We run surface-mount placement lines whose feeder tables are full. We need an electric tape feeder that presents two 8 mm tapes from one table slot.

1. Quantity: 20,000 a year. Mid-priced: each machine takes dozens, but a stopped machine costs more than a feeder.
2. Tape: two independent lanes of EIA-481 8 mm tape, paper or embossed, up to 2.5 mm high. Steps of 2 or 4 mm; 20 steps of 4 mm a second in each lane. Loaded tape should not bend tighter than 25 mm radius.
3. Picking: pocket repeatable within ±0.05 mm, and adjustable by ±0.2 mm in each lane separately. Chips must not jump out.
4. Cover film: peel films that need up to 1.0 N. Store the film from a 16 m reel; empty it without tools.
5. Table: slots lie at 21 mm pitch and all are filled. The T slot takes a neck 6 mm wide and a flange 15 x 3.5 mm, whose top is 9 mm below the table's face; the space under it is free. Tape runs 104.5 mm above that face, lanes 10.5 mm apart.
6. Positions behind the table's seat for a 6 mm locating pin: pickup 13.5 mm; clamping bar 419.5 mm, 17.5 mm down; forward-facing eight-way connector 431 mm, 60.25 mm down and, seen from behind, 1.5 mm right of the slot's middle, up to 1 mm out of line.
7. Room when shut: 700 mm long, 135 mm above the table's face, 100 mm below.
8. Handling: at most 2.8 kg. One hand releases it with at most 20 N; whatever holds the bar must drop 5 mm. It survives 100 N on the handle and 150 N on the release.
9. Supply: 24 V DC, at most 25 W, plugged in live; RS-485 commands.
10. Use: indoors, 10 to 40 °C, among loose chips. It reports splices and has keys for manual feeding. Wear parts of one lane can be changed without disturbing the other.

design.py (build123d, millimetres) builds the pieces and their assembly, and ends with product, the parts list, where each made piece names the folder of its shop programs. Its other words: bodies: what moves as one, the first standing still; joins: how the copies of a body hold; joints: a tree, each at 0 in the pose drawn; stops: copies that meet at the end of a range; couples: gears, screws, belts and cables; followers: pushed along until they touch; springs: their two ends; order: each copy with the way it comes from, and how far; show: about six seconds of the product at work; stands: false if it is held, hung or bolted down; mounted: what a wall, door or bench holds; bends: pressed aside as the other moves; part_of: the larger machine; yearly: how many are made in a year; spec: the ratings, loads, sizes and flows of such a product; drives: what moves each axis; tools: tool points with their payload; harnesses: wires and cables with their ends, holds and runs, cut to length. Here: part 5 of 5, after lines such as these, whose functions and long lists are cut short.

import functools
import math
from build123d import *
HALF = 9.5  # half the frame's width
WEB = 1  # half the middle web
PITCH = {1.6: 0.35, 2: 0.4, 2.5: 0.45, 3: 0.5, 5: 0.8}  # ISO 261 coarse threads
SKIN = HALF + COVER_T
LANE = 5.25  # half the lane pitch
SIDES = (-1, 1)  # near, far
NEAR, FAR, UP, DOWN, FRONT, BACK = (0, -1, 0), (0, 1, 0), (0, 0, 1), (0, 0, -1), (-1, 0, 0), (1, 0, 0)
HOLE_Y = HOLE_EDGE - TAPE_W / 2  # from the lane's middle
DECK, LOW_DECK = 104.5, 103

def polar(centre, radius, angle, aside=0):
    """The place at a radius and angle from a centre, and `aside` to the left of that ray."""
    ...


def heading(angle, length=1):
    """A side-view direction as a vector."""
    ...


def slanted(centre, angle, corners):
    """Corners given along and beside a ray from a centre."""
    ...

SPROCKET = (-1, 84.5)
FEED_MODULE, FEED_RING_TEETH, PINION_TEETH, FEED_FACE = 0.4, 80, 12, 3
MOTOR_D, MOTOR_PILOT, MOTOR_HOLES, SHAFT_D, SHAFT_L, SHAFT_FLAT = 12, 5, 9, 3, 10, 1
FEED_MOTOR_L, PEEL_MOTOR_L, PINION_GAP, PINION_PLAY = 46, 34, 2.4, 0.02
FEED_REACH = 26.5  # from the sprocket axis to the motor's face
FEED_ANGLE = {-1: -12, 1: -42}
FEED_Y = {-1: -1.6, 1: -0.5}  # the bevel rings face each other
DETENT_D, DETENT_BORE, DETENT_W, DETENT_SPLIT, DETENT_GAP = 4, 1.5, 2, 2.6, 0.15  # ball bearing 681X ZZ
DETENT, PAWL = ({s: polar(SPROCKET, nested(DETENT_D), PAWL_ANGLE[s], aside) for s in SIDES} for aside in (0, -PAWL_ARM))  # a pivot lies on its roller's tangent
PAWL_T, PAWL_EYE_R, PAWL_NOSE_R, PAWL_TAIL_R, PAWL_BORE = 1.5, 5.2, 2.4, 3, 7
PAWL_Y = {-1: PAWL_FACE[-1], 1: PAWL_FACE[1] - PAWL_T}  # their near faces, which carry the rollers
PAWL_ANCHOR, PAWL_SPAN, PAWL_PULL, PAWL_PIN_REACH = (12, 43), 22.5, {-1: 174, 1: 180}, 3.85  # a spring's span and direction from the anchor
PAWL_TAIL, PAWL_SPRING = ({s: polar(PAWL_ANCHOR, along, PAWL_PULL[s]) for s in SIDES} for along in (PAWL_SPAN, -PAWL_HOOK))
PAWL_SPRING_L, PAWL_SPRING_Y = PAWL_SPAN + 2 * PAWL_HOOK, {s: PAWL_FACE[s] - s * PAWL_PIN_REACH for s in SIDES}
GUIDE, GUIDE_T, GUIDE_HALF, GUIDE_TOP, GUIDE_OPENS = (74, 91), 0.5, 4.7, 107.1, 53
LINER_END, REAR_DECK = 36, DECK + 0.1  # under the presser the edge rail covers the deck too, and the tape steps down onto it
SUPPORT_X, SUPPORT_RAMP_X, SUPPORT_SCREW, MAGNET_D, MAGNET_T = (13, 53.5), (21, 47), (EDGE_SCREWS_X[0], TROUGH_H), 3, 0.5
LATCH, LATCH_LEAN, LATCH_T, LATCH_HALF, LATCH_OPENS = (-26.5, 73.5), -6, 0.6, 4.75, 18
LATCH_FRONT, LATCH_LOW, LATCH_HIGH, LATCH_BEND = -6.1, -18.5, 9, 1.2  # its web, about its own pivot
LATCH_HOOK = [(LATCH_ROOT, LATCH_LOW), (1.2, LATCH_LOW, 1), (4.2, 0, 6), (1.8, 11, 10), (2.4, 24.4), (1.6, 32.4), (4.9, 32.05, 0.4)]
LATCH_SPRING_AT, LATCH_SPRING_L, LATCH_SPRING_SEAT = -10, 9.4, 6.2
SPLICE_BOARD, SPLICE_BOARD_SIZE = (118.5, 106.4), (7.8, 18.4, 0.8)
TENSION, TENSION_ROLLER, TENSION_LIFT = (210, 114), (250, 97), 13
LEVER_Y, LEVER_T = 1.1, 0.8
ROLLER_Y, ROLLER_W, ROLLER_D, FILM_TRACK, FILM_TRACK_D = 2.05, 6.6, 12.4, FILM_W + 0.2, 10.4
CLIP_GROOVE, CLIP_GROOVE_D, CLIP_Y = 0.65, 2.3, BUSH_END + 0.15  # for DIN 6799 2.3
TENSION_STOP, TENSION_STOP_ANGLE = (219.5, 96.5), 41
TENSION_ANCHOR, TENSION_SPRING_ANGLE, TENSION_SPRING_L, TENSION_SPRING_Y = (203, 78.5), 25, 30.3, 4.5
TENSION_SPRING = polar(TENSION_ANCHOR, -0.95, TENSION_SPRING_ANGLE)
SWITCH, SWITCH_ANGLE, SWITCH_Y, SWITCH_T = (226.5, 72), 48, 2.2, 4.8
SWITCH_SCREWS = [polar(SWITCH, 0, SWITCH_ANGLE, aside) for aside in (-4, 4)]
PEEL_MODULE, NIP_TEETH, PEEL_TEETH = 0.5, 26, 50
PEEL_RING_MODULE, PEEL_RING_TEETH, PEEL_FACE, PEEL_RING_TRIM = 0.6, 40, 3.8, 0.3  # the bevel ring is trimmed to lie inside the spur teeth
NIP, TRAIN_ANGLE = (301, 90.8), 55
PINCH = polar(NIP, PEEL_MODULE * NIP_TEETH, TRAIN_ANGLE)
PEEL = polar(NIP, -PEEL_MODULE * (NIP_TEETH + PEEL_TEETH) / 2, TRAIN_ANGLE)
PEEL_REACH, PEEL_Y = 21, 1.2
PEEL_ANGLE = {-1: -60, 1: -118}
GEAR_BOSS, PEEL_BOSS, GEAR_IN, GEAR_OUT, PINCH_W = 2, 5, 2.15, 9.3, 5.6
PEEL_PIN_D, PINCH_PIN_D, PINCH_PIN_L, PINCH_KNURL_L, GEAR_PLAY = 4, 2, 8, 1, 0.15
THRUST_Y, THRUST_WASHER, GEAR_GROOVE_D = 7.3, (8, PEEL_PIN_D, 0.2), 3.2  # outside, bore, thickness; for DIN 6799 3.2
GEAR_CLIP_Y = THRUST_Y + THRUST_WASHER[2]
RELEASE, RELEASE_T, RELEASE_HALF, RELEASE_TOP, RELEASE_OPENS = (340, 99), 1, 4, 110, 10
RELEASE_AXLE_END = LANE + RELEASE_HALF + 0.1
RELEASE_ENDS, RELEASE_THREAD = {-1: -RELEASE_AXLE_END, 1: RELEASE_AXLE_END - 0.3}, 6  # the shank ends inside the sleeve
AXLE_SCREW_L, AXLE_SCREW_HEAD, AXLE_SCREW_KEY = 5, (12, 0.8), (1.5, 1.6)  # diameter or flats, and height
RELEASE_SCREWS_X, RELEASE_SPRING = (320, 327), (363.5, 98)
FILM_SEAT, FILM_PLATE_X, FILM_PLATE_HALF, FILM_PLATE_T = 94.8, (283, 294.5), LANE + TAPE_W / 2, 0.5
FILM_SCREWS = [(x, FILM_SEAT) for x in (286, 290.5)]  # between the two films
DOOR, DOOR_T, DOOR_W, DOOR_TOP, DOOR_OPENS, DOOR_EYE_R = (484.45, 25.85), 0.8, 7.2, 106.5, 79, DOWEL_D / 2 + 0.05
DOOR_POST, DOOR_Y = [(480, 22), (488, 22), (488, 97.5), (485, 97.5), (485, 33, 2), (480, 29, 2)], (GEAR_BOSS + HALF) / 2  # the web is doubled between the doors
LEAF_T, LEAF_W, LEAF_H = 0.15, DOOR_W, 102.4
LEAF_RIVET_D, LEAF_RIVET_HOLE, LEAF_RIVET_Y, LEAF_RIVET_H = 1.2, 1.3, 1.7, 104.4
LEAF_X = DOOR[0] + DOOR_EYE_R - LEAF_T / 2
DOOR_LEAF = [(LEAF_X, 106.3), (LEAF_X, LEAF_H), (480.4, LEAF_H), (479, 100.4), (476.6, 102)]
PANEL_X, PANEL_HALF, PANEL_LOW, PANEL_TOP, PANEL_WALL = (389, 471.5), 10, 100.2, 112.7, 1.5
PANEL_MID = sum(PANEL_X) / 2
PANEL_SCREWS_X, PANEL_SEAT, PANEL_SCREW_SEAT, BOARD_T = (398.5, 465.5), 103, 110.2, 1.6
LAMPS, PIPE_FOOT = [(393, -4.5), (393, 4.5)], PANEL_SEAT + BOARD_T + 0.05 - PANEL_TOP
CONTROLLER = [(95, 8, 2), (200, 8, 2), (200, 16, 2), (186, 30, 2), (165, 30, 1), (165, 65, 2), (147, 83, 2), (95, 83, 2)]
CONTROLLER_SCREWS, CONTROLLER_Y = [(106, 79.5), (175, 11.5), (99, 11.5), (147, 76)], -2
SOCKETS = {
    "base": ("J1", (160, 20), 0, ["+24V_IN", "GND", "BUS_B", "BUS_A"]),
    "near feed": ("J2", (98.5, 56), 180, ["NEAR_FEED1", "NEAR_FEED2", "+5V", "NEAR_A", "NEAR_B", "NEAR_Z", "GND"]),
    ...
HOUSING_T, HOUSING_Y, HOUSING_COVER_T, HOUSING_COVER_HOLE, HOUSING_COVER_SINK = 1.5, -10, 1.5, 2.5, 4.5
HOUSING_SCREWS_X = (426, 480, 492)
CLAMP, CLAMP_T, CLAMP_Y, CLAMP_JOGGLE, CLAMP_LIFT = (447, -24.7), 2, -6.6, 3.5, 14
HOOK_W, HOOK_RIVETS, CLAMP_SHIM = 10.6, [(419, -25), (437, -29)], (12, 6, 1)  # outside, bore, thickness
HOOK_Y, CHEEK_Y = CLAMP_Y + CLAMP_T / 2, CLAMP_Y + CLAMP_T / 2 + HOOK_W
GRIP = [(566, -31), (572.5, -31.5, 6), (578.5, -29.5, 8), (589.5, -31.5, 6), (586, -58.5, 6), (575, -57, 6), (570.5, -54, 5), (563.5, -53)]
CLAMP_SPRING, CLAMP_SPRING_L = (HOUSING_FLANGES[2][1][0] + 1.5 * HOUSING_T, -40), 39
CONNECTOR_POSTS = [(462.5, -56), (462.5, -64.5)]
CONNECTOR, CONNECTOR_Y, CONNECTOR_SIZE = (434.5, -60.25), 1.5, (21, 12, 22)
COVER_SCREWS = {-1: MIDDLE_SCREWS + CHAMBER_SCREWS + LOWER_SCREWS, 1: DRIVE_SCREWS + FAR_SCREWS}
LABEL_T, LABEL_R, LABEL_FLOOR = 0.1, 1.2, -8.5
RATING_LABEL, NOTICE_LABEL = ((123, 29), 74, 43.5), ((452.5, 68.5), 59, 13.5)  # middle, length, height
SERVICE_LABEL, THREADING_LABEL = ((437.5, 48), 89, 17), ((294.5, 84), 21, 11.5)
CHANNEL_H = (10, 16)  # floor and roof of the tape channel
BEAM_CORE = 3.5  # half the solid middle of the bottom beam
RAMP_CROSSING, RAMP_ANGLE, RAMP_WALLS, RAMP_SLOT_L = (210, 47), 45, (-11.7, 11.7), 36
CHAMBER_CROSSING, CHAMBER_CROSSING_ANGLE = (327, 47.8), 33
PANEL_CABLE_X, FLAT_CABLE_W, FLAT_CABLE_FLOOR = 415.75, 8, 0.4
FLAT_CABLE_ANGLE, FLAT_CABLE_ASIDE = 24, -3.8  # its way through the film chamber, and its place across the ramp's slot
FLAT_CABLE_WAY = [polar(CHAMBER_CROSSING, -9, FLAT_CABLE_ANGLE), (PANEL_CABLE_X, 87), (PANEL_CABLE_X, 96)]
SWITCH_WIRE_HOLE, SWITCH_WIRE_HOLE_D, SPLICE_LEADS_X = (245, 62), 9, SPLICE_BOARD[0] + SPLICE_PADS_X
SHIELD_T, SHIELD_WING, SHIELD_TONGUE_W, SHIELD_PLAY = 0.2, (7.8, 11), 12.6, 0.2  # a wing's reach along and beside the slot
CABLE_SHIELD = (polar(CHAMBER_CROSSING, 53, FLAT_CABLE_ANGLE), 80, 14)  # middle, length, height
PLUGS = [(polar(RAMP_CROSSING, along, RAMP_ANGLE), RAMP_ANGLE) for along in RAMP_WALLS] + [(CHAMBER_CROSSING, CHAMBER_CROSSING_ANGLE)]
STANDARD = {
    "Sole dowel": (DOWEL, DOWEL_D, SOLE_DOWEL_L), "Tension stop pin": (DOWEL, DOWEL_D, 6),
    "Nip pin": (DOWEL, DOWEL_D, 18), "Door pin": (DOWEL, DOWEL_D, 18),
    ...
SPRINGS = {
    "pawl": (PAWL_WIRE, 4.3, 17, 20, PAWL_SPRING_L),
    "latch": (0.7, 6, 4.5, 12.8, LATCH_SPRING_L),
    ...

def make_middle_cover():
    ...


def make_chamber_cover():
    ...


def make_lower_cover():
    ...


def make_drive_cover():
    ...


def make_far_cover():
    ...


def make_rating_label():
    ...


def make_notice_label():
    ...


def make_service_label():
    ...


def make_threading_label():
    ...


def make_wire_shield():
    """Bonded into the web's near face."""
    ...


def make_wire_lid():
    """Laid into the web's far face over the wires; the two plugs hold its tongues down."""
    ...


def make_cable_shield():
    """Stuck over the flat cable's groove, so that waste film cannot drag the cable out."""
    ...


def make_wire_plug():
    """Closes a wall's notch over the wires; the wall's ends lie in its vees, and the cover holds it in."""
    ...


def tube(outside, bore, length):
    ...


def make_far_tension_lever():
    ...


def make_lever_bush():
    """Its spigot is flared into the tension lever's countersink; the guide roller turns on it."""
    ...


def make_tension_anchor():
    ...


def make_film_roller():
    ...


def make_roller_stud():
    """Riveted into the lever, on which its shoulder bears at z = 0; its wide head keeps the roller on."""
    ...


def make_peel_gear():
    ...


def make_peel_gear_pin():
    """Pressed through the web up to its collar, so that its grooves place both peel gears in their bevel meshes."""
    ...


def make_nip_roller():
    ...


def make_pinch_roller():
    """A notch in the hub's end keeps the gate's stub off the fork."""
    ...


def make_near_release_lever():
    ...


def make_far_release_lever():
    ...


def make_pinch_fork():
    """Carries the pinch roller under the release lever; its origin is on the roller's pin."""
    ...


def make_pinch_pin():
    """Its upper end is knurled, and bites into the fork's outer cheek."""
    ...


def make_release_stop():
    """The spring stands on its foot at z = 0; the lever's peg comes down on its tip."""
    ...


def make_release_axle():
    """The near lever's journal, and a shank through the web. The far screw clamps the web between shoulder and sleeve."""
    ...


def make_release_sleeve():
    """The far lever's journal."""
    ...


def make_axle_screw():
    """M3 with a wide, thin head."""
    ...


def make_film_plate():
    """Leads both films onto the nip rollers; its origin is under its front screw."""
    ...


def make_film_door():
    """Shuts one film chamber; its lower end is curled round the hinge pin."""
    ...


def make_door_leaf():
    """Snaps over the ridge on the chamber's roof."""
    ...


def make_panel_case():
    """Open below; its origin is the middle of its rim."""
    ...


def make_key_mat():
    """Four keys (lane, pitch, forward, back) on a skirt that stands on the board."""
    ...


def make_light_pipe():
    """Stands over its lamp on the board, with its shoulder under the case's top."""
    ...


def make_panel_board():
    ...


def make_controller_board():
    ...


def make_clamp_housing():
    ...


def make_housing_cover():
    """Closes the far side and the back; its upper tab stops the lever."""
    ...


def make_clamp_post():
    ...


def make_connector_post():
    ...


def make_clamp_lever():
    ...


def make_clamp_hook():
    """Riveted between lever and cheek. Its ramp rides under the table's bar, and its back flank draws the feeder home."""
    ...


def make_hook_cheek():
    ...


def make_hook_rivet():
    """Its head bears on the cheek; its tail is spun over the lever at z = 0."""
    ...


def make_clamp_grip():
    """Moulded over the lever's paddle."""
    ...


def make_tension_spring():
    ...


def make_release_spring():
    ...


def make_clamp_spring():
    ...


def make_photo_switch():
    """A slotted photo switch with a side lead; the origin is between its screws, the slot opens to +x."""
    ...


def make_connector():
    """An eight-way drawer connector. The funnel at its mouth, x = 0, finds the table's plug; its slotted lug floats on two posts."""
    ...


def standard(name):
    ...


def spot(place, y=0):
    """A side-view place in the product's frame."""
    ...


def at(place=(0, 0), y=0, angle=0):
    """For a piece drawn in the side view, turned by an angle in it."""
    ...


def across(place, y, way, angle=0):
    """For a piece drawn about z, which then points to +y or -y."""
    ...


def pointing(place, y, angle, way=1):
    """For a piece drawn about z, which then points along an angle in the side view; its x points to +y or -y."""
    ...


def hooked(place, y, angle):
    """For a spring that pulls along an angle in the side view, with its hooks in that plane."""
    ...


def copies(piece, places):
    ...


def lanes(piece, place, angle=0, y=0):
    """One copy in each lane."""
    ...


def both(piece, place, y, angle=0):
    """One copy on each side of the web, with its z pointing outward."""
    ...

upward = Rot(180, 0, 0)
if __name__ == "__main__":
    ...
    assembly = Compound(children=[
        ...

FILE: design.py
        at(TENSION, LEVER_Y) * make_far_tension_lever(),  # Far tension lever-1
        *both(make_lever_bush(), TENSION, LEVER_Y),  # Lever bush
        *both(make_film_roller(), TENSION, ROLLER_Y),  # Film roller
        *both(make_film_roller(), TENSION_ROLLER, ROLLER_Y),  # Film roller
        *both(make_roller_stud(), TENSION_ROLLER, LEVER_Y + LEVER_T),  # Roller stud
        *both(standard("E-clip"), TENSION, CLIP_Y, -90),  # E-clip
        across(TENSION_STOP, 0, 1) * standard("Tension stop pin"),  # Tension stop pin-1
        across(TENSION_ANCHOR, 0, 1) * make_tension_anchor(),  # Tension anchor-1
        *copies(make_tension_spring(), [hooked(TENSION_SPRING, s * TENSION_SPRING_Y, TENSION_SPRING_ANGLE) for s in SIDES]),  # Tension spring
        *copies(make_photo_switch(), [at(SWITCH, s * (SWITCH_Y + SWITCH_T / 2), SWITCH_ANGLE) for s in SIDES]),
        *copies(standard("Switch screw"), [across(p, -SWITCH_Y - SWITCH_T, -1) for p in SWITCH_SCREWS]),  # Switch screw
        *copies(standard("Switch nut"), [across(p, SWITCH_Y + SWITCH_T, 1) for p in SWITCH_SCREWS]),  # Switch nut
        across(PEEL, 0, 1) * make_peel_gear_pin(),  # Peel gear pin-1
        *copies(make_peel_gear(), [across(PEEL, s * PEEL_Y, -s, PEEL_ANGLE[s]) for s in SIDES]),  # Peel gear
        *both(tube(*THRUST_WASHER), PEEL, THRUST_Y),  # Thrust washer
        *both(standard("Gear clip"), PEEL, GEAR_CLIP_Y, -90),  # Gear clip
        across(NIP, 0, 1) * standard("Nip pin"),  # Nip pin-1
        *both(make_nip_roller(), NIP, GEAR_IN, TRAIN_ANGLE),  # Nip roller
        *both(make_pinch_roller(), PINCH, LANE - PINCH_W / 2, TRAIN_ANGLE + 180 / NIP_TEETH),  # Pinch roller
        *both(make_pinch_pin(), PINCH, LANE - PINCH_PIN_L / 2),  # Pinch pin
        *lanes(make_pinch_fork(), PINCH),  # Pinch fork
        at(RELEASE, -LANE) * make_near_release_lever(),  # Near release lever-1
        at(RELEASE, LANE) * make_far_release_lever(),  # Far release lever-1
        *copies(standard("Fork screw"), [at((x, RELEASE_TOP), s * LANE) for s in SIDES for x in RELEASE_SCREWS_X]),  # Fork screw
        across(RELEASE, 0, 1) * make_release_axle(),  # Release axle-1
        across(RELEASE, WEB, 1) * make_release_sleeve(),  # Release sleeve-1
        *both(make_axle_screw(), RELEASE, RELEASE_AXLE_END),  # Axle screw
        *lanes(make_release_stop(), RELEASE_SPRING),  # Release stop
        *lanes(make_release_spring(), RELEASE_SPRING),  # Release spring
        at(FILM_SCREWS[0]) * make_film_plate(),  # Film plate-1
        *copies(standard("Film plate screw"), [at((x, h + FILM_PLATE_T)) for x, h in FILM_SCREWS]),  # Film plate screw
        *copies(make_film_door(), [at(DOOR, s * DOOR_Y) for s in SIDES]),  # Film door
        *copies(make_door_leaf(), [at(DOOR_LEAF[1], s * DOOR_Y) for s in SIDES]),  # Door leaf
        *copies(standard("Leaf rivet"), [pointing((LEAF_X - LEAF_T / 2, LEAF_RIVET_H), s * DOOR_Y + k * LEAF_RIVET_Y, 180) for s in SIDES for k in SIDES]),  # Leaf rivet
        across(DOOR, 0, 1) * standard("Door pin"),  # Door pin-1
        at((PANEL_MID, PANEL_SEAT)) * make_panel_board(),  # Panel board-1
        at((PANEL_MID, PANEL_SEAT + BOARD_T)) * make_key_mat(),  # Key mat-1
        at((PANEL_MID, PANEL_LOW)) * make_panel_case(),  # Panel case-1
        *copies(make_light_pipe(), [at((x, PANEL_TOP), y) for x, y in LAMPS]),  # Light pipe
        *copies(standard("Panel screw"), [at((x, PANEL_SCREW_SEAT)) for x in PANEL_SCREWS_X]),  # Panel screw
        across(CONTROLLER[0], CONTROLLER_Y, 1, 180) * make_controller_board(),  # Controller board-1
        *copies(standard("Board screw"), [across(p, CONTROLLER_Y + BOARD_T, 1) for p in CONTROLLER_SCREWS]),  # Board screw
        at(CLAMP) * make_clamp_housing(),  # Clamp housing-1
        *copies(standard("Housing screw"), [at((x, -HOUSING_T)) * upward for x in HOUSING_SCREWS_X]),  # Housing screw
        across(CLAMP, HOUSING_Y + HOUSING_T, 1) * make_clamp_post(),  # Clamp post-1
        *copies(make_connector_post(), [across(p, HOUSING_Y + HOUSING_T, 1) for p in CONNECTOR_POSTS]),  # Connector post
        at(CLAMP, CLAMP_Y) * make_clamp_lever(),  # Clamp lever-1
        at(CLAMP, HOOK_Y) * make_clamp_hook(),  # Clamp hook-1
        at(CLAMP, CHEEK_Y) * make_hook_cheek(),  # Hook cheek-1
        *copies(make_hook_rivet(), [across(p, HOOK_Y - CLAMP_T, 1) for p in HOOK_RIVETS]),  # Hook rivet
        across(CLAMP, CHEEK_Y + CLAMP_T + 0.05, 1) * tube(*CLAMP_SHIM),  # Clamp shim-1
        at(GRIP[0], CLAMP_Y + CLAMP_JOGGLE) * make_clamp_grip(),  # Clamp grip-1
        hooked(CLAMP_SPRING, 0, -90) * make_clamp_spring(),  # Clamp spring-1
        at(CONNECTOR, CONNECTOR_Y) * make_connector(),  # Connector-1
        at(CLAMP) * make_housing_cover(),  # Housing cover-1
        *copies(standard("Housing cover screw"), [across(p, -HOUSING_Y, 1) for p in (CLAMP, *CONNECTOR_POSTS)]),  # Housing cover screw
        *copies(make_wire_plug(), [at(p, HALF, angle) for p, angle in PLUGS]),  # Wire plug
        across(RAMP_CROSSING, SHIELD_T - WEB, -1, RAMP_ANGLE) * make_wire_shield(),  # Wire shield-1
        across(RAMP_CROSSING, WEB - SHIELD_T, 1, RAMP_ANGLE) * make_wire_lid(),  # Wire lid-1
        across(CABLE_SHIELD[0], WEB, 1, FLAT_CABLE_ANGLE) * make_cable_shield(),  # Cable shield-1
        at(y=-HALF) * make_middle_cover(),  # Middle cover-1
        at(y=-HALF) * make_chamber_cover(),  # Chamber cover-1
        at(y=-HALF) * make_lower_cover(),  # Lower cover-1
        at(y=HALF) * make_drive_cover(),  # Drive cover-1
        at(y=HALF) * make_far_cover(),  # Far cover-1
        *copies(standard("Cover screw"), [across(p, s * SKIN, s) for s in SIDES for p in COVER_SCREWS[s]]),  # Cover screw
        across(RATING_LABEL[0], LABEL_FLOOR, -1) * make_rating_label(),  # Rating label-1
        across(NOTICE_LABEL[0], -SKIN, -1) * make_notice_label(),  # Notice label-1

        across(SERVICE_LABEL[0], -SKIN, -1) * make_service_label(),  # Service label-1
        across(THREADING_LABEL[0], -SKIN, -1) * make_threading_label(),  # Threading label-1
    ])


# ================================================================ product
def named(piece, *numbers):
    return [f"{piece}-{n}" for n in numbers]


def thread(male, d, start, end):
    return {"male": male, "d": d, "pitch": PITCH[d], "from": start, "to": end}


def put(names, way, travel):
    return {"put": names, "from": way, "travel": travel}


def group(name, first, *steps):
    return {"group": name, "steps": [{"put": first}, *steps]}


def hinge(name, place, y, axis, on="frame", **more):
    return {"name": name, "type": "hinge", "on": on, "moves": name, "at": spot(place, y), "axis": axis, **more}


def in_both(**angles):
    """The same move of these joints in each lane."""
    return {f"{lane} {joint.replace('_', ' ')}": angle for _, _, lane in LANES for joint, angle in angles.items()}


LANES = [(1, -1, "near"), (2, 1, "far")]  # copy number, side, name

MADE = {  # (material, finish): pieces
    ("aluminium A380", "aluminium"): ["Frame"],
    ("steel C45", "zinc steel"): ["Rail", "Clamp lever", "Hook cheek"],
    ("stainless steel 304", "stainless steel"): [
        "Foot", "Middle cover", "Chamber cover", "Lower cover", "Drive cover", "Far cover", "Pinch pin", "Locating pin", "Sprocket axle",
        "Near tension lever", "Far tension lever", "Film plate", "Bearing shim", "Mesh shim", "Edge rail", "Pawl eccentric", "Roller stud", "Axle screw"],
    ("stainless steel 303", "stainless steel"): ["Tension axle", "Release axle", "Release sleeve", "Tension anchor", "Detent pin", "Peel gear pin"],
    ("cold-heading steel C10C", "#77777a steel"): ["Clamp post", "Connector post"],
    ("cold-heading steel C10C", "zinc steel"): ["Hook rivet"],
    ("stainless steel 17-4PH", "steel"): ["Near sprocket", "Far sprocket", "Peel pinion", "Pawl anchor", "Pawl pin"],
    ("steel C45", "steel"): ["Tape guide", "Presser leaf", "Thumb lever"],
    ("case-hardening steel 16MnCr5", "blackened steel"): ["Feed pinion"],
    ("stainless steel 420", "steel"): ["Near release lever", "Far release lever"],
    ("stainless steel 420", "stainless steel"): ["Guide latch", "Pivot pin", "Film door"],
    ("steel DC01", "blackened steel"): ["Near pawl", "Far pawl"],
    ("steel DC01", "zinc steel"): ["Motor stay"],
    ("sintered steel", "blackened steel"): ["Near motor bracket", "Far motor bracket"],
    ("structural steel S355", "zinc steel"): ["Housing cover"],
    ("structural steel S355", "#808083 paint"): ["Clamp housing"],
    ("sintered stainless steel", "stainless steel"): ["Clamp hook"],
    ("phosphor bronze", "nickel"): ["Lever bush"],
    ("phosphor bronze", "bronze"): ["Pawl bush"],
    ("spring steel", "steel"): ["Pawl spring", "Latch spring", "Tension spring", "Release spring", "Clamp spring"],
    ("stainless spring steel 301", "stainless steel"): ["Door leaf", "Support leaf", "Wire shield", "Wire lid"],
    ("acetal (POM)", "white plastic"): ["Film roller", "Peel gear", "Pinch roller"],
    ("acetal (POM)", "black plastic"): ["Release stop"],
    ("PA6", "white plastic"): ["Nip roller"],
    ("PA6-GF30", "black plastic"): ["Pinch fork", "Splice housing", "Splice cap"],
    ("ABS", "black plastic"): ["Panel case"],
    ("PC", "clear"): ["Light pipe"],
    ("silicone", "light grey plastic"): ["Key mat"],
    ("TPE", "black plastic"): ["Clamp grip"],
    ("rubber EPDM", "black rubber"): ["Wire plug"],
    ("PET", "white plastic"): ["Rating label"],
    ("PET", "light grey plastic"): ["Notice label", "Service label", "Threading label"],
    ("PET", "clear"): ["Cable shield"],
    ("FR4", "green plastic"): ["Controller board", "Panel board", "Splice board"],
}
FEED_MOTOR = "planetary gear motor 12 mm, 24 V 4 W, 14.4:1, 750 rpm, 0.03 N m, output in two ball bearings, encoder with index"
PEEL_MOTOR = "planetary gear motor 12 mm, 24 V 2 W, 51:1, 250 rpm, 0.04 N m"
BEARING, DETENT_BEARING = "ball bearing MR85ZZ 5 x 8 x 2.5", "ball bearing 681XZZ 1.5 x 4 x 2"
MOTOR_THREADS = [thread(False, 1.6, (0, s * MOTOR_HOLES / 2, 0), (0, s * MOTOR_HOLES / 2, -3)) for s in SIDES]

pieces = {name: {"folder": name.lower().replace(" ", "_"), "material": material, "finish": finish} for (material, finish), names in MADE.items() for name in names}
pieces |= {name: {"bought": kind + "x".join(map(str, sizes)), "finish": "stainless steel"} for name, (kind, *sizes) in STANDARD.items()}
pieces |= {
    "Feed motor case": {"bought": FEED_MOTOR, "material": "steel", "finish": "steel", "grams": 28, "threads": MOTOR_THREADS},
    "Feed motor shaft": {"bought": FEED_MOTOR, "material": "steel", "finish": "steel", "grams": 1},
    "Peel motor case": {"bought": PEEL_MOTOR, "material": "steel", "finish": "steel", "grams": 21, "threads": MOTOR_THREADS},
    "Peel motor shaft": {"bought": PEEL_MOTOR, "material": "steel", "finish": "steel", "grams": 1},
    "Bearing outer ring": {"bought": BEARING, "material": "bearing steel 100Cr6", "finish": "steel", "grams": 0.25},
    "Bearing inner ring": {"bought": BEARING, "material": "bearing steel 100Cr6", "finish": "steel", "grams": 0.15},
    "Detent bearing outer ring": {"bought": DETENT_BEARING, "material": "bearing steel 100Cr6", "finish": "steel", "grams": 0.1},
    "Detent bearing inner ring": {"bought": DETENT_BEARING, "material": "bearing steel 100Cr6", "finish": "steel", "grams": 0.04},
    "Photo switch": {"bought": "slotted photo switch 5 V, NPN, slot 3.8, with leads", "material": "PBT-GF30", "finish": "black plastic", "grams": 3},
    "Grommet": {"bought": "oval sleeve grommet 3 x 5 x 14.5", "material": "rubber CR", "finish": "black rubber", "grams": 0.1},
    "Pickup magnet": {"bought": f"MAGNET {MAGNET_D}x{MAGNET_T}", "finish": "nickel"},
    "Clamp shim": {"bought": "shim ring 6 x 12 x 1, steel, DIN 988", "material": "steel", "finish": "steel", "grams": 0.7},
    "Thrust washer": {"bought": "shim ring 4 x 8 x 0.2, stainless steel, DIN 988", "material": "stainless steel 304", "finish": "stainless steel", "grams": 0.06},
    "Connector": {"bought": "floating drawer connector 8-way, 3 A, gold contacts in three lengths, angled solder tails, 1 mm of float each way", "material": "PBT-GF30", "finish": "black plastic", "grams": 10},
}
for name in ("Door leaf", "Presser leaf", "Support leaf"):
    pieces[name]["flexible"] = True
pieces["Axle screw"]["threads"] = [thread(True, 3, (0, 0, -PITCH[3]), (0, 0, -AXLE_SCREW_L))]
pieces["Release axle"]["threads"] = [thread(False, 3, (0, 0, end), (0, 0, end - s * RELEASE_THREAD)) for s, end in RELEASE_ENDS.items()]
for name in ("Lever bush", "Roller stud", "Clamp post", "Connector post", "Hook rivet"):
    pieces[name]["set"] = True

PINS_IN_FRAME = [f"{name}-1" for name in ("Tension axle", "Tension stop pin", "Tension anchor", "Peel gear pin", "Nip pin", "Door pin", "Pawl anchor")]
bodies = {"frame": ["Frame-1"], "clamp": ["Clamp lever-1", "Clamp hook-1", "Hook cheek-1", "Clamp grip-1", *named("Hook rivet", 1, 2)]}
joins = [
    *[[pin, "Frame-1", "press"] for pin in (*PINS_IN_FRAME, *named("Sole dowel", 1, 2, 3))],
    *[[rivet, piece, "stake"] for rivet in named("Hook rivet", 1, 2) for piece in ("Clamp lever-1", "Hook cheek-1")],
    *[[pillar, "Clamp housing-1", "stake"] for pillar in ("Clamp post-1", *named("Connector post", 1, 2))],
    *[[pipe, "Panel case-1", "press"] for pipe in named("Light pipe", 1, 2)],
    *[[f"{name} label-1", "Chamber cover-1", "glue"] for name in ("Notice", "Service", "Threading")],
    *[[sheet, "Frame-1", "glue"] for sheet in ("Rating label-1", "Cable shield-1", "Wire shield-1")],
    ["Splice cap-1", "Splice housing-1", "glue"], ["Splice housing-1", "Frame-1", "snap"], ["Grommet-1", "Frame-1", "press"], ["Clamp grip-1", "Clamp lever-1", "overmould"],
]
joints = [hinge("clamp", CLAMP, 0, NEAR, range=[0, CLAMP_LIFT])]
stops = [{"joint": "clamp", "at": 0, "between": ["Clamp lever-1", "Clamp housing-1"]},
         {"joint": "clamp", "at": CLAMP_LIFT, "between": ["Clamp lever-1", "Housing cover-1"]}]
springs = [{"copy": "Clamp spring-1", "from": ["clamp", spot(CLAMP_SPRING)], "to": ["frame", spot(polar(CLAMP_SPRING, CLAMP_SPRING_L, -90))]}]
couples, followers, drives, bends = [], [], [], []

for n, s, lane in LANES:
    y, pair = s * LANE, (2 * n - 1, 2 * n)
    wheel, crank, lever, rocker = (f"{lane.title()} {piece}-1" for piece in ("sprocket", "pawl", "tension lever", "release lever"))
    bodies |= {
        f"{lane} sprocket": [wheel, *named("Bearing outer ring", *pair)],
        f"{lane} feed rotor": [f"Feed pinion-{n}", f"Feed motor shaft-{n}"],
        f"{lane} pawl": [crank, *[f"{piece}-{n}" for piece in ("Pawl bush", "Pawl pin", "Detent pin", "Detent bearing inner ring")]],
        f"{lane} detent": [f"Detent bearing outer ring-{n}"],
        f"{lane} guide": [f"Tape guide-{n}", f"Presser leaf-{n}", f"Thumb lever-{n}"],
        f"{lane} latch": [f"Guide latch-{n}"],
        f"{lane} tension": [lever, f"Lever bush-{n}", f"Roller stud-{n}"],
        f"{lane} guide roller": [f"Film roller-{n}"],
        f"{lane} tension roller": [f"Film roller-{n + 2}"],
        f"{lane} nip": [f"Nip roller-{n}"],
        f"{lane} peel gear": [f"Peel gear-{n}"],
        f"{lane} peel rotor": [f"Peel pinion-{n}", f"Peel motor shaft-{n}"],
        f"{lane} release": [rocker, f"Pinch fork-{n}", f"Pinch pin-{n}", *named("Fork screw", *pair)],
        f"{lane} pinch": [f"Pinch roller-{n}"],
        f"{lane} door": [f"Film door-{n}", f"Door leaf-{n}", *named("Leaf rivet", *pair)],
    }
    joins += [
        *[[ring, wheel, "glue"] for ring in named("Bearing outer ring", *pair)], [f"Detent bearing inner ring-{n}", f"Detent pin-{n}", "glue"],  # retaining compound
        *[[f"{piece}-{n}", crank, "press"] for piece in ("Pawl bush", "Pawl pin", "Detent pin")],
        *[[f"{kind} pinion-{n}", f"{kind} motor shaft-{n}", "glue"] for kind in ("Feed", "Peel")],  # retaining compound; the flat drives
        [f"Pickup magnet-{n}", f"Support leaf-{n}", "glue"],
        [f"Lever bush-{n}", lever, "stake"], [f"Roller stud-{n}", lever, "stake"], [f"Pinch pin-{n}", f"Pinch fork-{n}", "press"],  # by its knurl
        *[[f"{piece}-{n}", f"Tape guide-{n}", "weld"] for piece in ("Presser leaf", "Thumb lever")],  # spot welds
        *[[rivet, f"{piece}-{n}", "stake"] for rivet in named("Leaf rivet", *pair) for piece in ("Film door", "Door leaf")],
    ]
    joints += [
        hinge(f"{lane} sprocket", SPROCKET, y + HOLE_Y, NEAR),
        hinge(f"{lane} feed rotor", polar(SPROCKET, FEED_REACH, FEED_ANGLE[s]), FEED_Y[s], heading(FEED_ANGLE[s], s)),
        hinge(f"{lane} pawl", PAWL[s], PAWL_Y[s] + PAWL_T / 2, FAR, range=[0, 3]),
        hinge(f"{lane} detent", DETENT[s], PAWL_Y[s] - DETENT_GAP - DETENT_W / 2, FAR, f"{lane} pawl"),
        hinge(f"{lane} latch", LATCH, y, NEAR, range=[0, LATCH_OPENS]),
        hinge(f"{lane} guide", GUIDE, y, FAR, range=[0, GUIDE_OPENS], after={f"{lane} latch": LATCH_OPENS}, holds_by="hand"),
        hinge(f"{lane} tension", TENSION, y, NEAR, range=[0, TENSION_LIFT]),
        hinge(f"{lane} guide roller", TENSION, y, FAR, f"{lane} tension"),
        hinge(f"{lane} tension roller", TENSION_ROLLER, y, NEAR, f"{lane} tension"),
        hinge(f"{lane} nip", NIP, y, FAR),
        hinge(f"{lane} peel gear", PEEL, y, NEAR),
        hinge(f"{lane} peel rotor", polar(PEEL, PEEL_REACH, PEEL_ANGLE[s]), s * PEEL_Y, heading(PEEL_ANGLE[s], s)),
        hinge(f"{lane} release", RELEASE, y, FAR, range=[0, RELEASE_OPENS]),
        hinge(f"{lane} pinch", PINCH, y, NEAR, f"{lane} release"),
        hinge(f"{lane} door", DOOR, s * DOOR_Y, FAR, range=[0, DOOR_OPENS], holds_by=[f"Door leaf-{n}", "Frame-1"]),
    ]
    stops += [{"joint": f"{lane} {joint}", "at": angle, "between": [first, second]} for joint, angle, first, second in (
        ("latch", 0, f"Guide latch-{n}", f"Tape guide-{n}"), ("latch", LATCH_OPENS, f"Guide latch-{n}", "Frame-1"),
        ("guide", 0, f"Tape guide-{n}", "Frame-1"), ("guide", GUIDE_OPENS, f"Tape guide-{n}", "Frame-1"),
        ("tension", 0, lever, "Tension stop pin-1"), ("tension", TENSION_LIFT, lever, "Frame-1"),
        ("release", 0, f"Pinch roller-{n}", f"Nip roller-{n}"), ("release", RELEASE_OPENS, rocker, f"Release stop-{n}"),
        ("door", 0, f"Film door-{n}", "Frame-1"), ("door", DOOR_OPENS, f"Film door-{n}", "Frame-1"))]
    springs += [{"copy": f"{name.title()} spring-{n}", "from": [first, spot(start, side)], "to": [second, spot(polar(start, SPRINGS[name][-1], angle), side)]}
                for name, first, second, start, angle, side in (
        ("pawl", "frame", f"{lane} pawl", PAWL_SPRING[s], PAWL_PULL[s], PAWL_SPRING_Y[s]),
        ("latch", f"{lane} latch", "frame", polar(LATCH, LATCH_FRONT + LATCH_T, LATCH_LEAN, LATCH_SPRING_AT), LATCH_LEAN, y),
        ("tension", "frame", f"{lane} tension", TENSION_SPRING, TENSION_SPRING_ANGLE, s * TENSION_SPRING_Y),
        ("release", "frame", f"{lane} release", RELEASE_SPRING, 90, y))]
    # each train is listed from its output, though the motor drives it, and the pinch roller leaves the mesh when released
    couples += [{"follows": f"{lane} {follows}", "drive": f"{lane} {drive}", "ratio": ratio, "between": meshing} for follows, drive, ratio, meshing in (
        ("feed rotor", "sprocket", FEED_RING_TEETH / PINION_TEETH, [f"Feed pinion-{n}", wheel]),
        ("peel gear", "nip", NIP_TEETH / PEEL_TEETH, [f"Peel gear-{n}", f"Nip roller-{n}"]),
        ("peel rotor", "peel gear", PEEL_RING_TEETH / PINION_TEETH, [f"Peel pinion-{n}", f"Peel gear-{n}"]),
        ("pinch", "nip", 1, [f"Pinch roller-{n}", f"Nip roller-{n}"]))]
    followers.append({"joint": f"{lane} pawl", "between": [f"Detent bearing outer ring-{n}", wheel], "toward": -1})
    bends += [[f"Door leaf-{n}", "Frame-1"], [f"Presser leaf-{n}", f"Edge rail-{n}"], [f"Support leaf-{n}", f"Presser leaf-{n}"]]
    drives += [  # the motors' ratings through their gearing, at 90% a stage
        {"joint": f"{lane} sprocket", "by": [f"Feed motor case-{n}", f"Feed motor shaft-{n}"], "rated": 0.18, "peak": 0.36, "speed": 675, "brake": False},
        {"joint": f"{lane} nip", "by": [f"Peel motor case-{n}", f"Peel motor shaft-{n}"], "rated": 0.055, "peak": 0.11, "speed": 865, "brake": False},
    ]


def sprocket_steps(n, lane):
    def bearing(k):
        return [f"Bearing outer ring-{k}", f"Bearing inner ring-{k}"]

    return [group(f"{lane} wheel", [f"{lane.title()} sprocket-1"], put(bearing(2 * n), FAR, 10), put([f"Bearing shim-{n}"], NEAR, 10), put(bearing(2 * n - 1), NEAR, 10)),
            put([f"Mesh shim-{n}"], NEAR, 20), put([f"@{lane} wheel"], NEAR, 20)]


def motor_steps(kind, n, k, angle, path, side):
    """Motor n of its kind, k of all four, gets bracket and pinion, goes in along a path, and is screwed down from one side."""
    ahead, bracket = heading(angle, -1), f"{LANES[n - 1][2].title()} motor bracket-{(k + 1) // 2}"
    return [group(f"{kind} unit {n}", [f"{kind} motor case-{n}", f"{kind} motor shaft-{n}"], put([bracket], ahead, 30),
                  put(named("Motor screw", 2 * k - 1, 2 * k), ahead, 12), put([f"{kind} pinion-{n}"], ahead, 10)),
            {"put": [f"@{kind} unit {n}"], "path": path}, put(named("Bracket screw", 2 * k - 1, 2 * k), side, 20)]


def pawl_steps(n, s, lane, path):
    """A pawl gets its bush, pins, roller and eccentric on the bench, and goes in along a path."""
    inside = (0, -s, 0)
    return [group(f"{lane} crank", [f"{lane.title()} pawl-1"], put([f"Pawl bush-{n}"], inside, 10), put([f"Pawl pin-{n}"], inside, 10), put([f"Detent pin-{n}"], FAR, 10),
                  put([f"Detent bearing {ring} ring-{n}" for ring in ("outer", "inner")], NEAR, 10), put([f"Pawl eccentric-{n}"], FAR, 10)),
            {"put": [f"@{lane} crank"], "path": path}, put([f"Pawl screw-{n}"], FAR, 20)]


def film_steps(n, s, lane):
    """One lane's peel drive, tensioner, nip release and door, from its own side."""
    side = (0, s, 0)
    return [
        put([f"Peel gear-{n}"], side, 12), put([f"Thrust washer-{n}"], side, 5), {"put": [f"Gear clip-{n}"], "path": [(0, 0, 5.5), (0, 5 * s, 0)]},
        put([f"Nip roller-{n}"], side, 12),
        group(f"{lane} arm", [f"{lane.title()} tension lever-1"], put([f"Lever bush-{n}"], side, 10), put([f"Film roller-{n + 2}"], side, 10), put([f"Roller stud-{n}"], side, 12)),
        put([f"@{lane} arm"], side, 14), put([f"Film roller-{n}"], side, 12), put([f"E-clip-{n}"], UP, 10), put([f"Tension spring-{n}"], side, 12),
        put([f"Photo switch-{n}"], side, 12), put([f"Release stop-{n}"], UP, 15), put([f"Release spring-{n}"], UP, 15),
        group(f"{lane} rocker", [f"Pinch fork-{n}"], put([f"Pinch roller-{n}"], FRONT, 18), put([f"Pinch pin-{n}"], side, 10), put([f"{lane.title()} release lever-1"], UP, 20),
              put(named("Fork screw", 2 * n - 1, 2 * n), UP, 10)),
        put([f"@{lane} rocker"], side, 12), put([f"Axle screw-{n}"], side, 10),
        group(f"{lane} flap", [f"Film door-{n}"], put([f"Door leaf-{n}"], FRONT, 10), put(named("Leaf rivet", 2 * n - 1, 2 * n), FRONT, 10)),
        put([f"@{lane} flap"], side, 12),
    ]


def guide_steps(n, s, lane):
    """One lane's latch, trough lining and guide. The guide's horns are slid under the latch's hooks, and its tail is swung down."""
    def pivot(k):
        return [put([f"Pivot pin-{k}"], (0, s, 0), 12), put([f"Pivot screw-{k}"], UP, 30)]

    swing = {"at": spot(slanted(LATCH, LATCH_LEAN, LATCH_HOOK)[-1]), "axis": NEAR, "angle": 13}
    return [put([f"Latch spring-{n}"], heading(LATCH_LEAN, -1), 12), put([f"Guide latch-{n}"], heading(168), 20), *pivot(n + 2),
            put([f"Edge rail-{n}"], UP, 15), put([f"Support screw-{n + 2}"], UP, 15),
            group(f"{lane} support", [f"Support leaf-{n}"], put([f"Pickup magnet-{n}"], DOWN, 10)), put([f"@{lane} support"], UP, 15), put([f"Support screw-{n}"], UP, 15),
            group(f"{lane} presser", [f"Tape guide-{n}"], put([f"Presser leaf-{n}"], DOWN, 20), put([f"Thumb lever-{n}"], NEAR, 5)),
            {"put": [f"@{lane} presser"], "turn": swing, "path": [(4.5, 0, 0), (0, 0, 25)]}, *pivot(n)]


NEAR_SCREWS = len(COVER_SCREWS[-1])
order = [
    {"put": ["Frame-1"]}, put(PINS_IN_FRAME, FAR, 25), put(named("Sole dowel", 1, 2, 3), DOWN, 10),
    put(["Locating nut-1"], NEAR, 20), put(["Locating pin-1"], DOWN, 35),
    put(["Rail-1"], DOWN, 12), put(named("Rail screw", 1, 2, 3, 4), DOWN, 20), put(["Foot-1"], DOWN, 12), put(named("Foot screw", 1, 2), DOWN, 25),
    *sprocket_steps(2, "far"),
    *pawl_steps(*LANES[0], [(0, 3, 0), (8, 0, -2.7), (0, 25, 0)]),
    *motor_steps("Feed", 2, 2, FEED_ANGLE[1], [heading(FEED_ANGLE[1], 10), (0, 25, 0)], FAR),
    *motor_steps("Feed", 1, 1, FEED_ANGLE[-1], [heading(FEED_ANGLE[-1], 4), (5, 1.5, -4), (0, 25, 0)], FAR),
    put(named("Motor stay", 1, 2), FAR, 15), put(named("Stay screw", 1, 2), FAR, 20),
    *sprocket_steps(1, "near"), put(["Sprocket axle-1"], NEAR, 20), put(["Sprocket screw-1"], FAR, 10),
    {"put": ["Pawl spring-1"], "path": [(5, 0, 3.2), (0, 20, 0)]}, *pawl_steps(*LANES[1], [(0, 15, 0)]), put(["Pawl spring-2"], FAR, 10),
    *[step for n, s, _ in LANES for step in motor_steps("Peel", n, n + 2, PEEL_ANGLE[s], [(0, 20 * s, 0)], (0, s, 0))],
    put(["Release axle-1"], NEAR, 22), put(["Release sleeve-1"], FAR, 12), put(["Film plate-1"], UP, 15), put(named("Film plate screw", 1, 2), UP, 15),
    *[step for lane in LANES for step in film_steps(*lane)],
    put(named("Switch screw", 1, 2), NEAR, 22), put(named("Switch nut", 1, 2), FAR, 6),
    group("lower housing", ["Clamp housing-1"], put(["Clamp post-1", *named("Connector post", 1, 2)], FAR, 22)),
    put(["@lower housing"], DOWN, 20), put(named("Housing screw", 1, 2, 3), DOWN, 40),
    group("lever", ["Clamp lever-1"], put(["Clamp grip-1"], BACK, 25),
          put(["Clamp hook-1"], FAR, 10), put(["Hook cheek-1"], FAR, 10), put(named("Hook rivet", 1, 2), FAR, 20)),
    put(["@lever"], FAR, 22), put(["Clamp shim-1"], FAR, 5), put(["Clamp spring-1"], FAR, 22), put(["Connector-1"], FAR, 18),
    {"put": ["Grommet-1"], "path": [(0, 0, -15), (0, 15, 0)]}, put(["Wire shield-1"], NEAR, 12),
    put(["Controller board-1"], FAR, 15), put(named("Board screw", 1, 2, 3, 4), FAR, 20),
    group("splice sensor", ["Splice housing-1"], put(["Splice board-1"], UP, 5), put(["Splice cap-1"], UP, 5)),
    put(["@splice sensor"], UP, 20), put(named("Splice screw", 1, 2), FAR, 8),
    put(["Panel board-1"], UP, 15), put(["Key mat-1"], UP, 15), group("panel", ["Panel case-1"], put(named("Light pipe", 1, 2), DOWN, 15)),
    put(["@panel"], UP, 18), put(named("Panel screw", 1, 2), UP, 18),
    put(["Wire lid-1", "Cable shield-1"], FAR, 12), put(named("Wire plug", 1, 2, 3), FAR, 12),
    put(["Housing cover-1"], FAR, 22), put(named("Housing cover screw", 1, 2, 3), FAR, 8),
    *[step for lane in LANES for step in guide_steps(*lane)],
    put(["Middle cover-1"], NEAR, 5), put(["Chamber cover-1"], NEAR, 5), put(["Lower cover-1"], NEAR, 5), put(named("Cover screw", *range(1, NEAR_SCREWS + 1)), NEAR, 8),
    put(["Drive cover-1"], FAR, 5), put(["Far cover-1"], FAR, 5), put(named("Cover screw", *range(NEAR_SCREWS + 1, NEAR_SCREWS + len(COVER_SCREWS[1]) + 1)), FAR, 8),
    put([f"{name} label-1" for name in ("Rating", "Notice", "Service", "Threading")], NEAR, 5),
]


def socket(name, **more):
    return {"board": "Controller board-1", "ref": SOCKETS[name][0], **more}


def taped(place, y, angle, **more):
    return {"by": "tape", "on": "Frame-1", "at": spot(place, y), "along": heading(angle), **more}


def in_slot(along, aside, y=0):
    """A point of the wires' slot across the ramp."""
    return spot(polar(RAMP_CROSSING, along, RAMP_ANGLE, aside), y)


def on_cable(along):
    """A place on the flat cable's way, from where it passes the film chamber's wall."""
    return polar(CHAMBER_CROSSING, along, FLAT_CABLE_ANGLE)


def down_slot(name, y, length):
    """A lead's way from height y over the flat cable into the slot, and its free length from there to its plug."""
    aside = SLOT_PLACES[name]
    return [in_slot(20.5, aside - 4, y), in_slot(16.5, aside, 1), in_slot(12, aside), "slot", length, in_slot(-14, aside), in_slot(-21, aside + 3, 0.5)]


def lead(name, unit, run, size, cores, holds=(), after="Board screw-4", flat=(), **plug):
    """The wires from a unit to its socket on the controller; cores are (colour, amps) from pin 1 on. They may start with a flat stretch, side by side."""
    wires = [[net, f"unit.{n}", f"plug.{n}", f"{size} {colour}", amps] for n, (net, (colour, amps)) in enumerate(zip(SOCKETS[name][3], cores), 1)]
    if name in SLOT_PLACES:  # taped side by side in the duct
        holds = [*holds, ("slot", {"by": "tape", "on": "Wire shield-1", "at": in_slot(SLOT_HOLD, SLOT_PLACES[name]), "along": heading(RAMP_ANGLE + 180)})]
    runs = [{"via": ["unit", *flat], "cover": "bonded"}] if flat else []
    return {"name": f"{name.capitalize()} lead", "after": after, "ends": {"unit": unit, "plug": socket(name, **plug)}, "holds": dict(holds),
            "runs": [*runs, {"via": [flat[-1] if flat else "unit", *run, "plug"], "cover": "twisted"}], "wires": wires}


def outlet(copy, place, y, angle):
    """Where a unit's own wires leave it."""
    return {"on": copy, "by": "lead", "at": spot(place, y), "out": heading(angle), "row": heading(angle + 90), "pitch": 0.9}


def motor_tail(kind, n, y):
    centre, reach, angle = (SPROCKET, FEED_REACH + FEED_MOTOR_L, FEED_ANGLE) if kind == "Feed" else (PEEL, PEEL_REACH + PEEL_MOTOR_L, PEEL_ANGLE)
    return outlet(f"{kind} motor case-{n}", polar(centre, reach, angle[SIDES[n - 1]]), y, angle[SIDES[n - 1]])


def switch_side(n):
    return outlet(f"Photo switch-{n}", polar(SWITCH, 5, SWITCH_ANGLE, -10.8), SIDES[n - 1] * (SWITCH_Y + SWITCH_T / 2), SWITCH_ANGLE - 90)


# Electrics. The host supplies 24 V DC, 0.85 A at most, through the connector. The base lead (24 V, 0 V, RS-485 pair)
# brings it to the controller board: 1 A time-lag fuse, reverse diode, surge clamp, soft start, four H bridges, and a converter for 5 V, 0.15 A.
# It is plugged in live: 0 V mates first, the soft start holds the inrush to 0.4 A, and the RS-485 pair has a clamp and series resistors.
# The 5 V for encoders, sensors and panel leaves the board through a 0.2 A resettable fuse.
#   feed motors, 2 x 0.25 A     bridges U4 and U5, limited to 0.5 A; encoders on interrupt inputs; feed leads, across the drive room
#   peel motors, 2 x 0.12 A     bridges U6 and U7, limited to 0.25 A; peel leads, through the ramp's slot
#   splice sensors, 15 mA       two analogue inputs; splice lead, down the hole between the lanes
#   keys and lamps, 2 x 5 mA    four inputs, two outputs; panel cable, along the web and through the ramp's slot
# Homing: the gearing is 96:1, so a feed motor makes three turns a pin and one and a half a notch. Where the encoder's index lies
# with the roller seated therefore tells a pick notch from one between, on any pin.
# Indexing: a stroke ends with the pinion backed into the middle of the backlash, so that the roller alone places the sprocket.
# The host's hood and stop button cut the supply. The rail earths the frame.
FEED_CORES = [("red", 0.25), ("black", 0.25), ("orange", 0.015), ("yellow", 0.001), ("white", 0.001), ("green", 0.001), ("blue", 0.015)]
PEEL_CORES, SWITCH_CORES = [("red", 0.12), ("black", 0.12)], [("brown", 0.015), ("black", 0.001), ("blue", 0.015)]
CABLE_Y, GROOVE_Y, CABLE_FOLD = FLAT_CABLE_FLOOR + 0.15, BEAM_CORE + 1.4, on_cable(-52)
SLOT_HOLD, SLOT_PLACES = 4, {name: 1.8 * k for k, name in enumerate(("far peel", "near peel", "near switch", "far switch"))}  # along and across the slot
harnesses = [
    lead("base", {"on": "Connector-1", "by": "solder", "at": spot((451, CONNECTOR[1] + CONNECTOR_SIZE[2] / 2), 5), "out": UP, "row": BACK, "pitch": 1.5},
         [75, spot((459, -33), 5.5), spot((459, -2), 5.5), "rear", 96, "middle", 96, "front", 88, spot((236, 6.5), 5.5), spot((224, 11.5), 5.5), spot((200, 16), 5.5), spot((182, 20), 4.5)],
         "AWG26", [("red", 0.85), ("black", 0.85), ("green", 0.05), ("white", 0.05)],
         [(name, taped((x, 5), GROOVE_Y, 180)) for name, x in (("rear", 440), ("middle", 345), ("front", 250))]),
    lead("near feed", motor_tail("Feed", 1, FEED_Y[-1]), [32], "AWG28", FEED_CORES),
    lead("far feed", motor_tail("Feed", 2, FEED_Y[1]), [47], "AWG28", FEED_CORES),
    lead("near peel", motor_tail("Peel", 1, 2.5), [36, spot((317, 21.5), 2.2), "web", 52, spot((262, 21), 2), "roof", 55, spot((236, 48), 3), *down_slot("near peel", 3.6, 55)],
         "AWG30", PEEL_CORES, [("web", taped((290, 21), 1.8, 180)), ("roof", taped((245, 35.5), 1.8, 135))], keyed="white label"),
    lead("far peel", motor_tail("Peel", 2, 4.5), [80, spot((258, 24), 4.5), spot((250, 35), 4.5), spot((238, 49), 4.5), *down_slot("far peel", 2.4, 55)],
         "AWG30", PEEL_CORES, keyed="red label"),
    lead("near switch", switch_side(1), [55, spot((243.5, 62), 0), spot((236, 57), 4.2), *down_slot("near switch", 4.8, 55)], "AWG30", SWITCH_CORES, keyed="white label"),
    lead("far switch", switch_side(2), [50, spot((240, 62), 6), spot((232, 58), 6.2), *down_slot("far switch", 6, 60)], "AWG30", SWITCH_CORES, keyed="red label"),
    lead("splice", {"board": "Splice board-1", "ref": "J1", "out": DOWN}, [24, spot((SPLICE_LEADS_X, 88)), spot((SPLICE_LEADS_X, 82), 1.5)], "AWG30",
         [("red", 0.015), ("yellow", 0.001), ("white", 0.001), ("black", 0.015)], [("split", {"at": spot((SPLICE_LEADS_X, 93)), "along": DOWN, "row": BACK})],
         after="Splice screw-2", flat=[13, "split"], fitted_in_place=True),
    {"name": "Panel cable", "after": "Panel board-1", "ends": {"panel": {"board": "Panel board-1", "ref": "J1"}, "plug": socket("panel")},
     "holds": {"top": taped((PANEL_CABLE_X, 92), CABLE_Y, -90, row=BACK), "low": taped(on_cable(8), CABLE_Y, FLAT_CABLE_ANGLE + 180, row=heading(FLAT_CABLE_ANGLE + 90))},
     "runs": [{"via": ["panel", 14, "top", 94, spot(FLAT_CABLE_WAY[1], CABLE_Y), "low", 172, spot(on_cable(-3.5), CABLE_Y), spot(on_cable(-14), 5.5),
                       spot(CABLE_FOLD, 8), spot(polar(CABLE_FOLD, 17, 149.3), 8), spot(polar(CABLE_FOLD, 46, 149.3), 1.7), in_slot(19.5, FLAT_CABLE_ASIDE, 1.7),
                       in_slot(5, FLAT_CABLE_ASIDE, 0.2), "plug"], "dressed": True}],
     "cables": [{"kind": "FFC 8-way 0.5 pitch", "from": "panel", "to": "plug", "amps": 0.01}]},
]

product = {
    "name": "Dual-lane 8 mm electric tape feeder",
    "yearly": 20000,
    "part_of": "SMT placement machine",
    "stands": False,
    "mounted": ["Rail-1", "Foot-1"],  # not bolted: they lie in the table's slot, and the clamp's hook keeps them there
    "pieces": pieces,
    "bodies": bodies,
    "joins": joins,
    "joints": joints,
    "stops": stops,
    "couples": couples,
    "followers": followers,
    "springs": springs,
    "bends": bends,
    "drives": drives,
    # the tape's weight on the pins; the drive also works against the presser's drag (1.2 N), peel and reel (2 N) and the pawl (4.7 N)
    "tools": [{"on": f"{lane.title()} sprocket-1", "at": spot((SPROCKET[0], DECK), s * LANE + HOLE_Y), "payload_kg": 0.05} for _, s, lane in LANES],
    "order": order,
    "harnesses": harnesses,
    "show": [
        {"move": {"clamp": CLAMP_LIFT, **in_both(latch=LATCH_OPENS)}, "seconds": 0.5},
        {"move": in_both(guide=GUIDE_OPENS, door=DOOR_OPENS), "seconds": 0.9},
        {"move": in_both(guide=0, door=0), "seconds": 0.9},
        {"move": {"clamp": 0, **in_both(latch=0)}, "seconds": 0.5},
        {"move": in_both(nip=60, tension=10), "seconds": 0.6},
        {"move": {"near sprocket": 22.5, "near tension": 2, "near guide roller": 90}, "seconds": 0.5},
        {"move": {"far sprocket": 22.5, "far tension": 2, "far guide roller": 90, "near nip": 130, "near tension": 10, "near tension roller": 90}, "seconds": 0.5},
        {"move": in_both(sprocket=202.5, nip=695, tension=10, guide_roller=795, tension_roller=795), "seconds": 2, "steady": True},
        {"move": in_both(release=RELEASE_OPENS, tension=0), "seconds": 0.4},
        {"move": in_both(release=0), "seconds": 0.3},
    ],
    "spec": {
        "size": [628, 20.7, 207],
        "grams": 2450,
        "volts": 24,
        "watts": 20,
        "range_c": [10, 40],
        "loads": [
            {"on": "Frame-1", "newtons": 100, "way": DOWN, "at": spot((550, 31.5))},  # a hand that leans on the handle
            {"joint": "clamp", "newtons": 150},  # a hand that squeezes the lever to its stop
            *[{"joint": joint, "newtons": force} for joint, force in in_both(release=40, latch=30).items()],  # a thumb, a fingertip
            *[{"joint": joint, "newton_metres": torque} for joint, torque in in_both(sprocket=0.18).items()],
        ],
        "mates": [[copy, "tape track 8", spot(place, s * LANE), BACK] for copy, place, s in (
            ("Tape guide-1", (53, REAR_DECK), -1), ("Tape guide-2", (53, REAR_DECK), 1), ("Splice housing-1", (SPLICE_BOARD[0], LOW_DECK), -1),
            ("Middle cover-1", (300, CHANNEL_H[0]), -1), ("Drive cover-1", (300, CHANNEL_H[0]), 1))],
    },
}
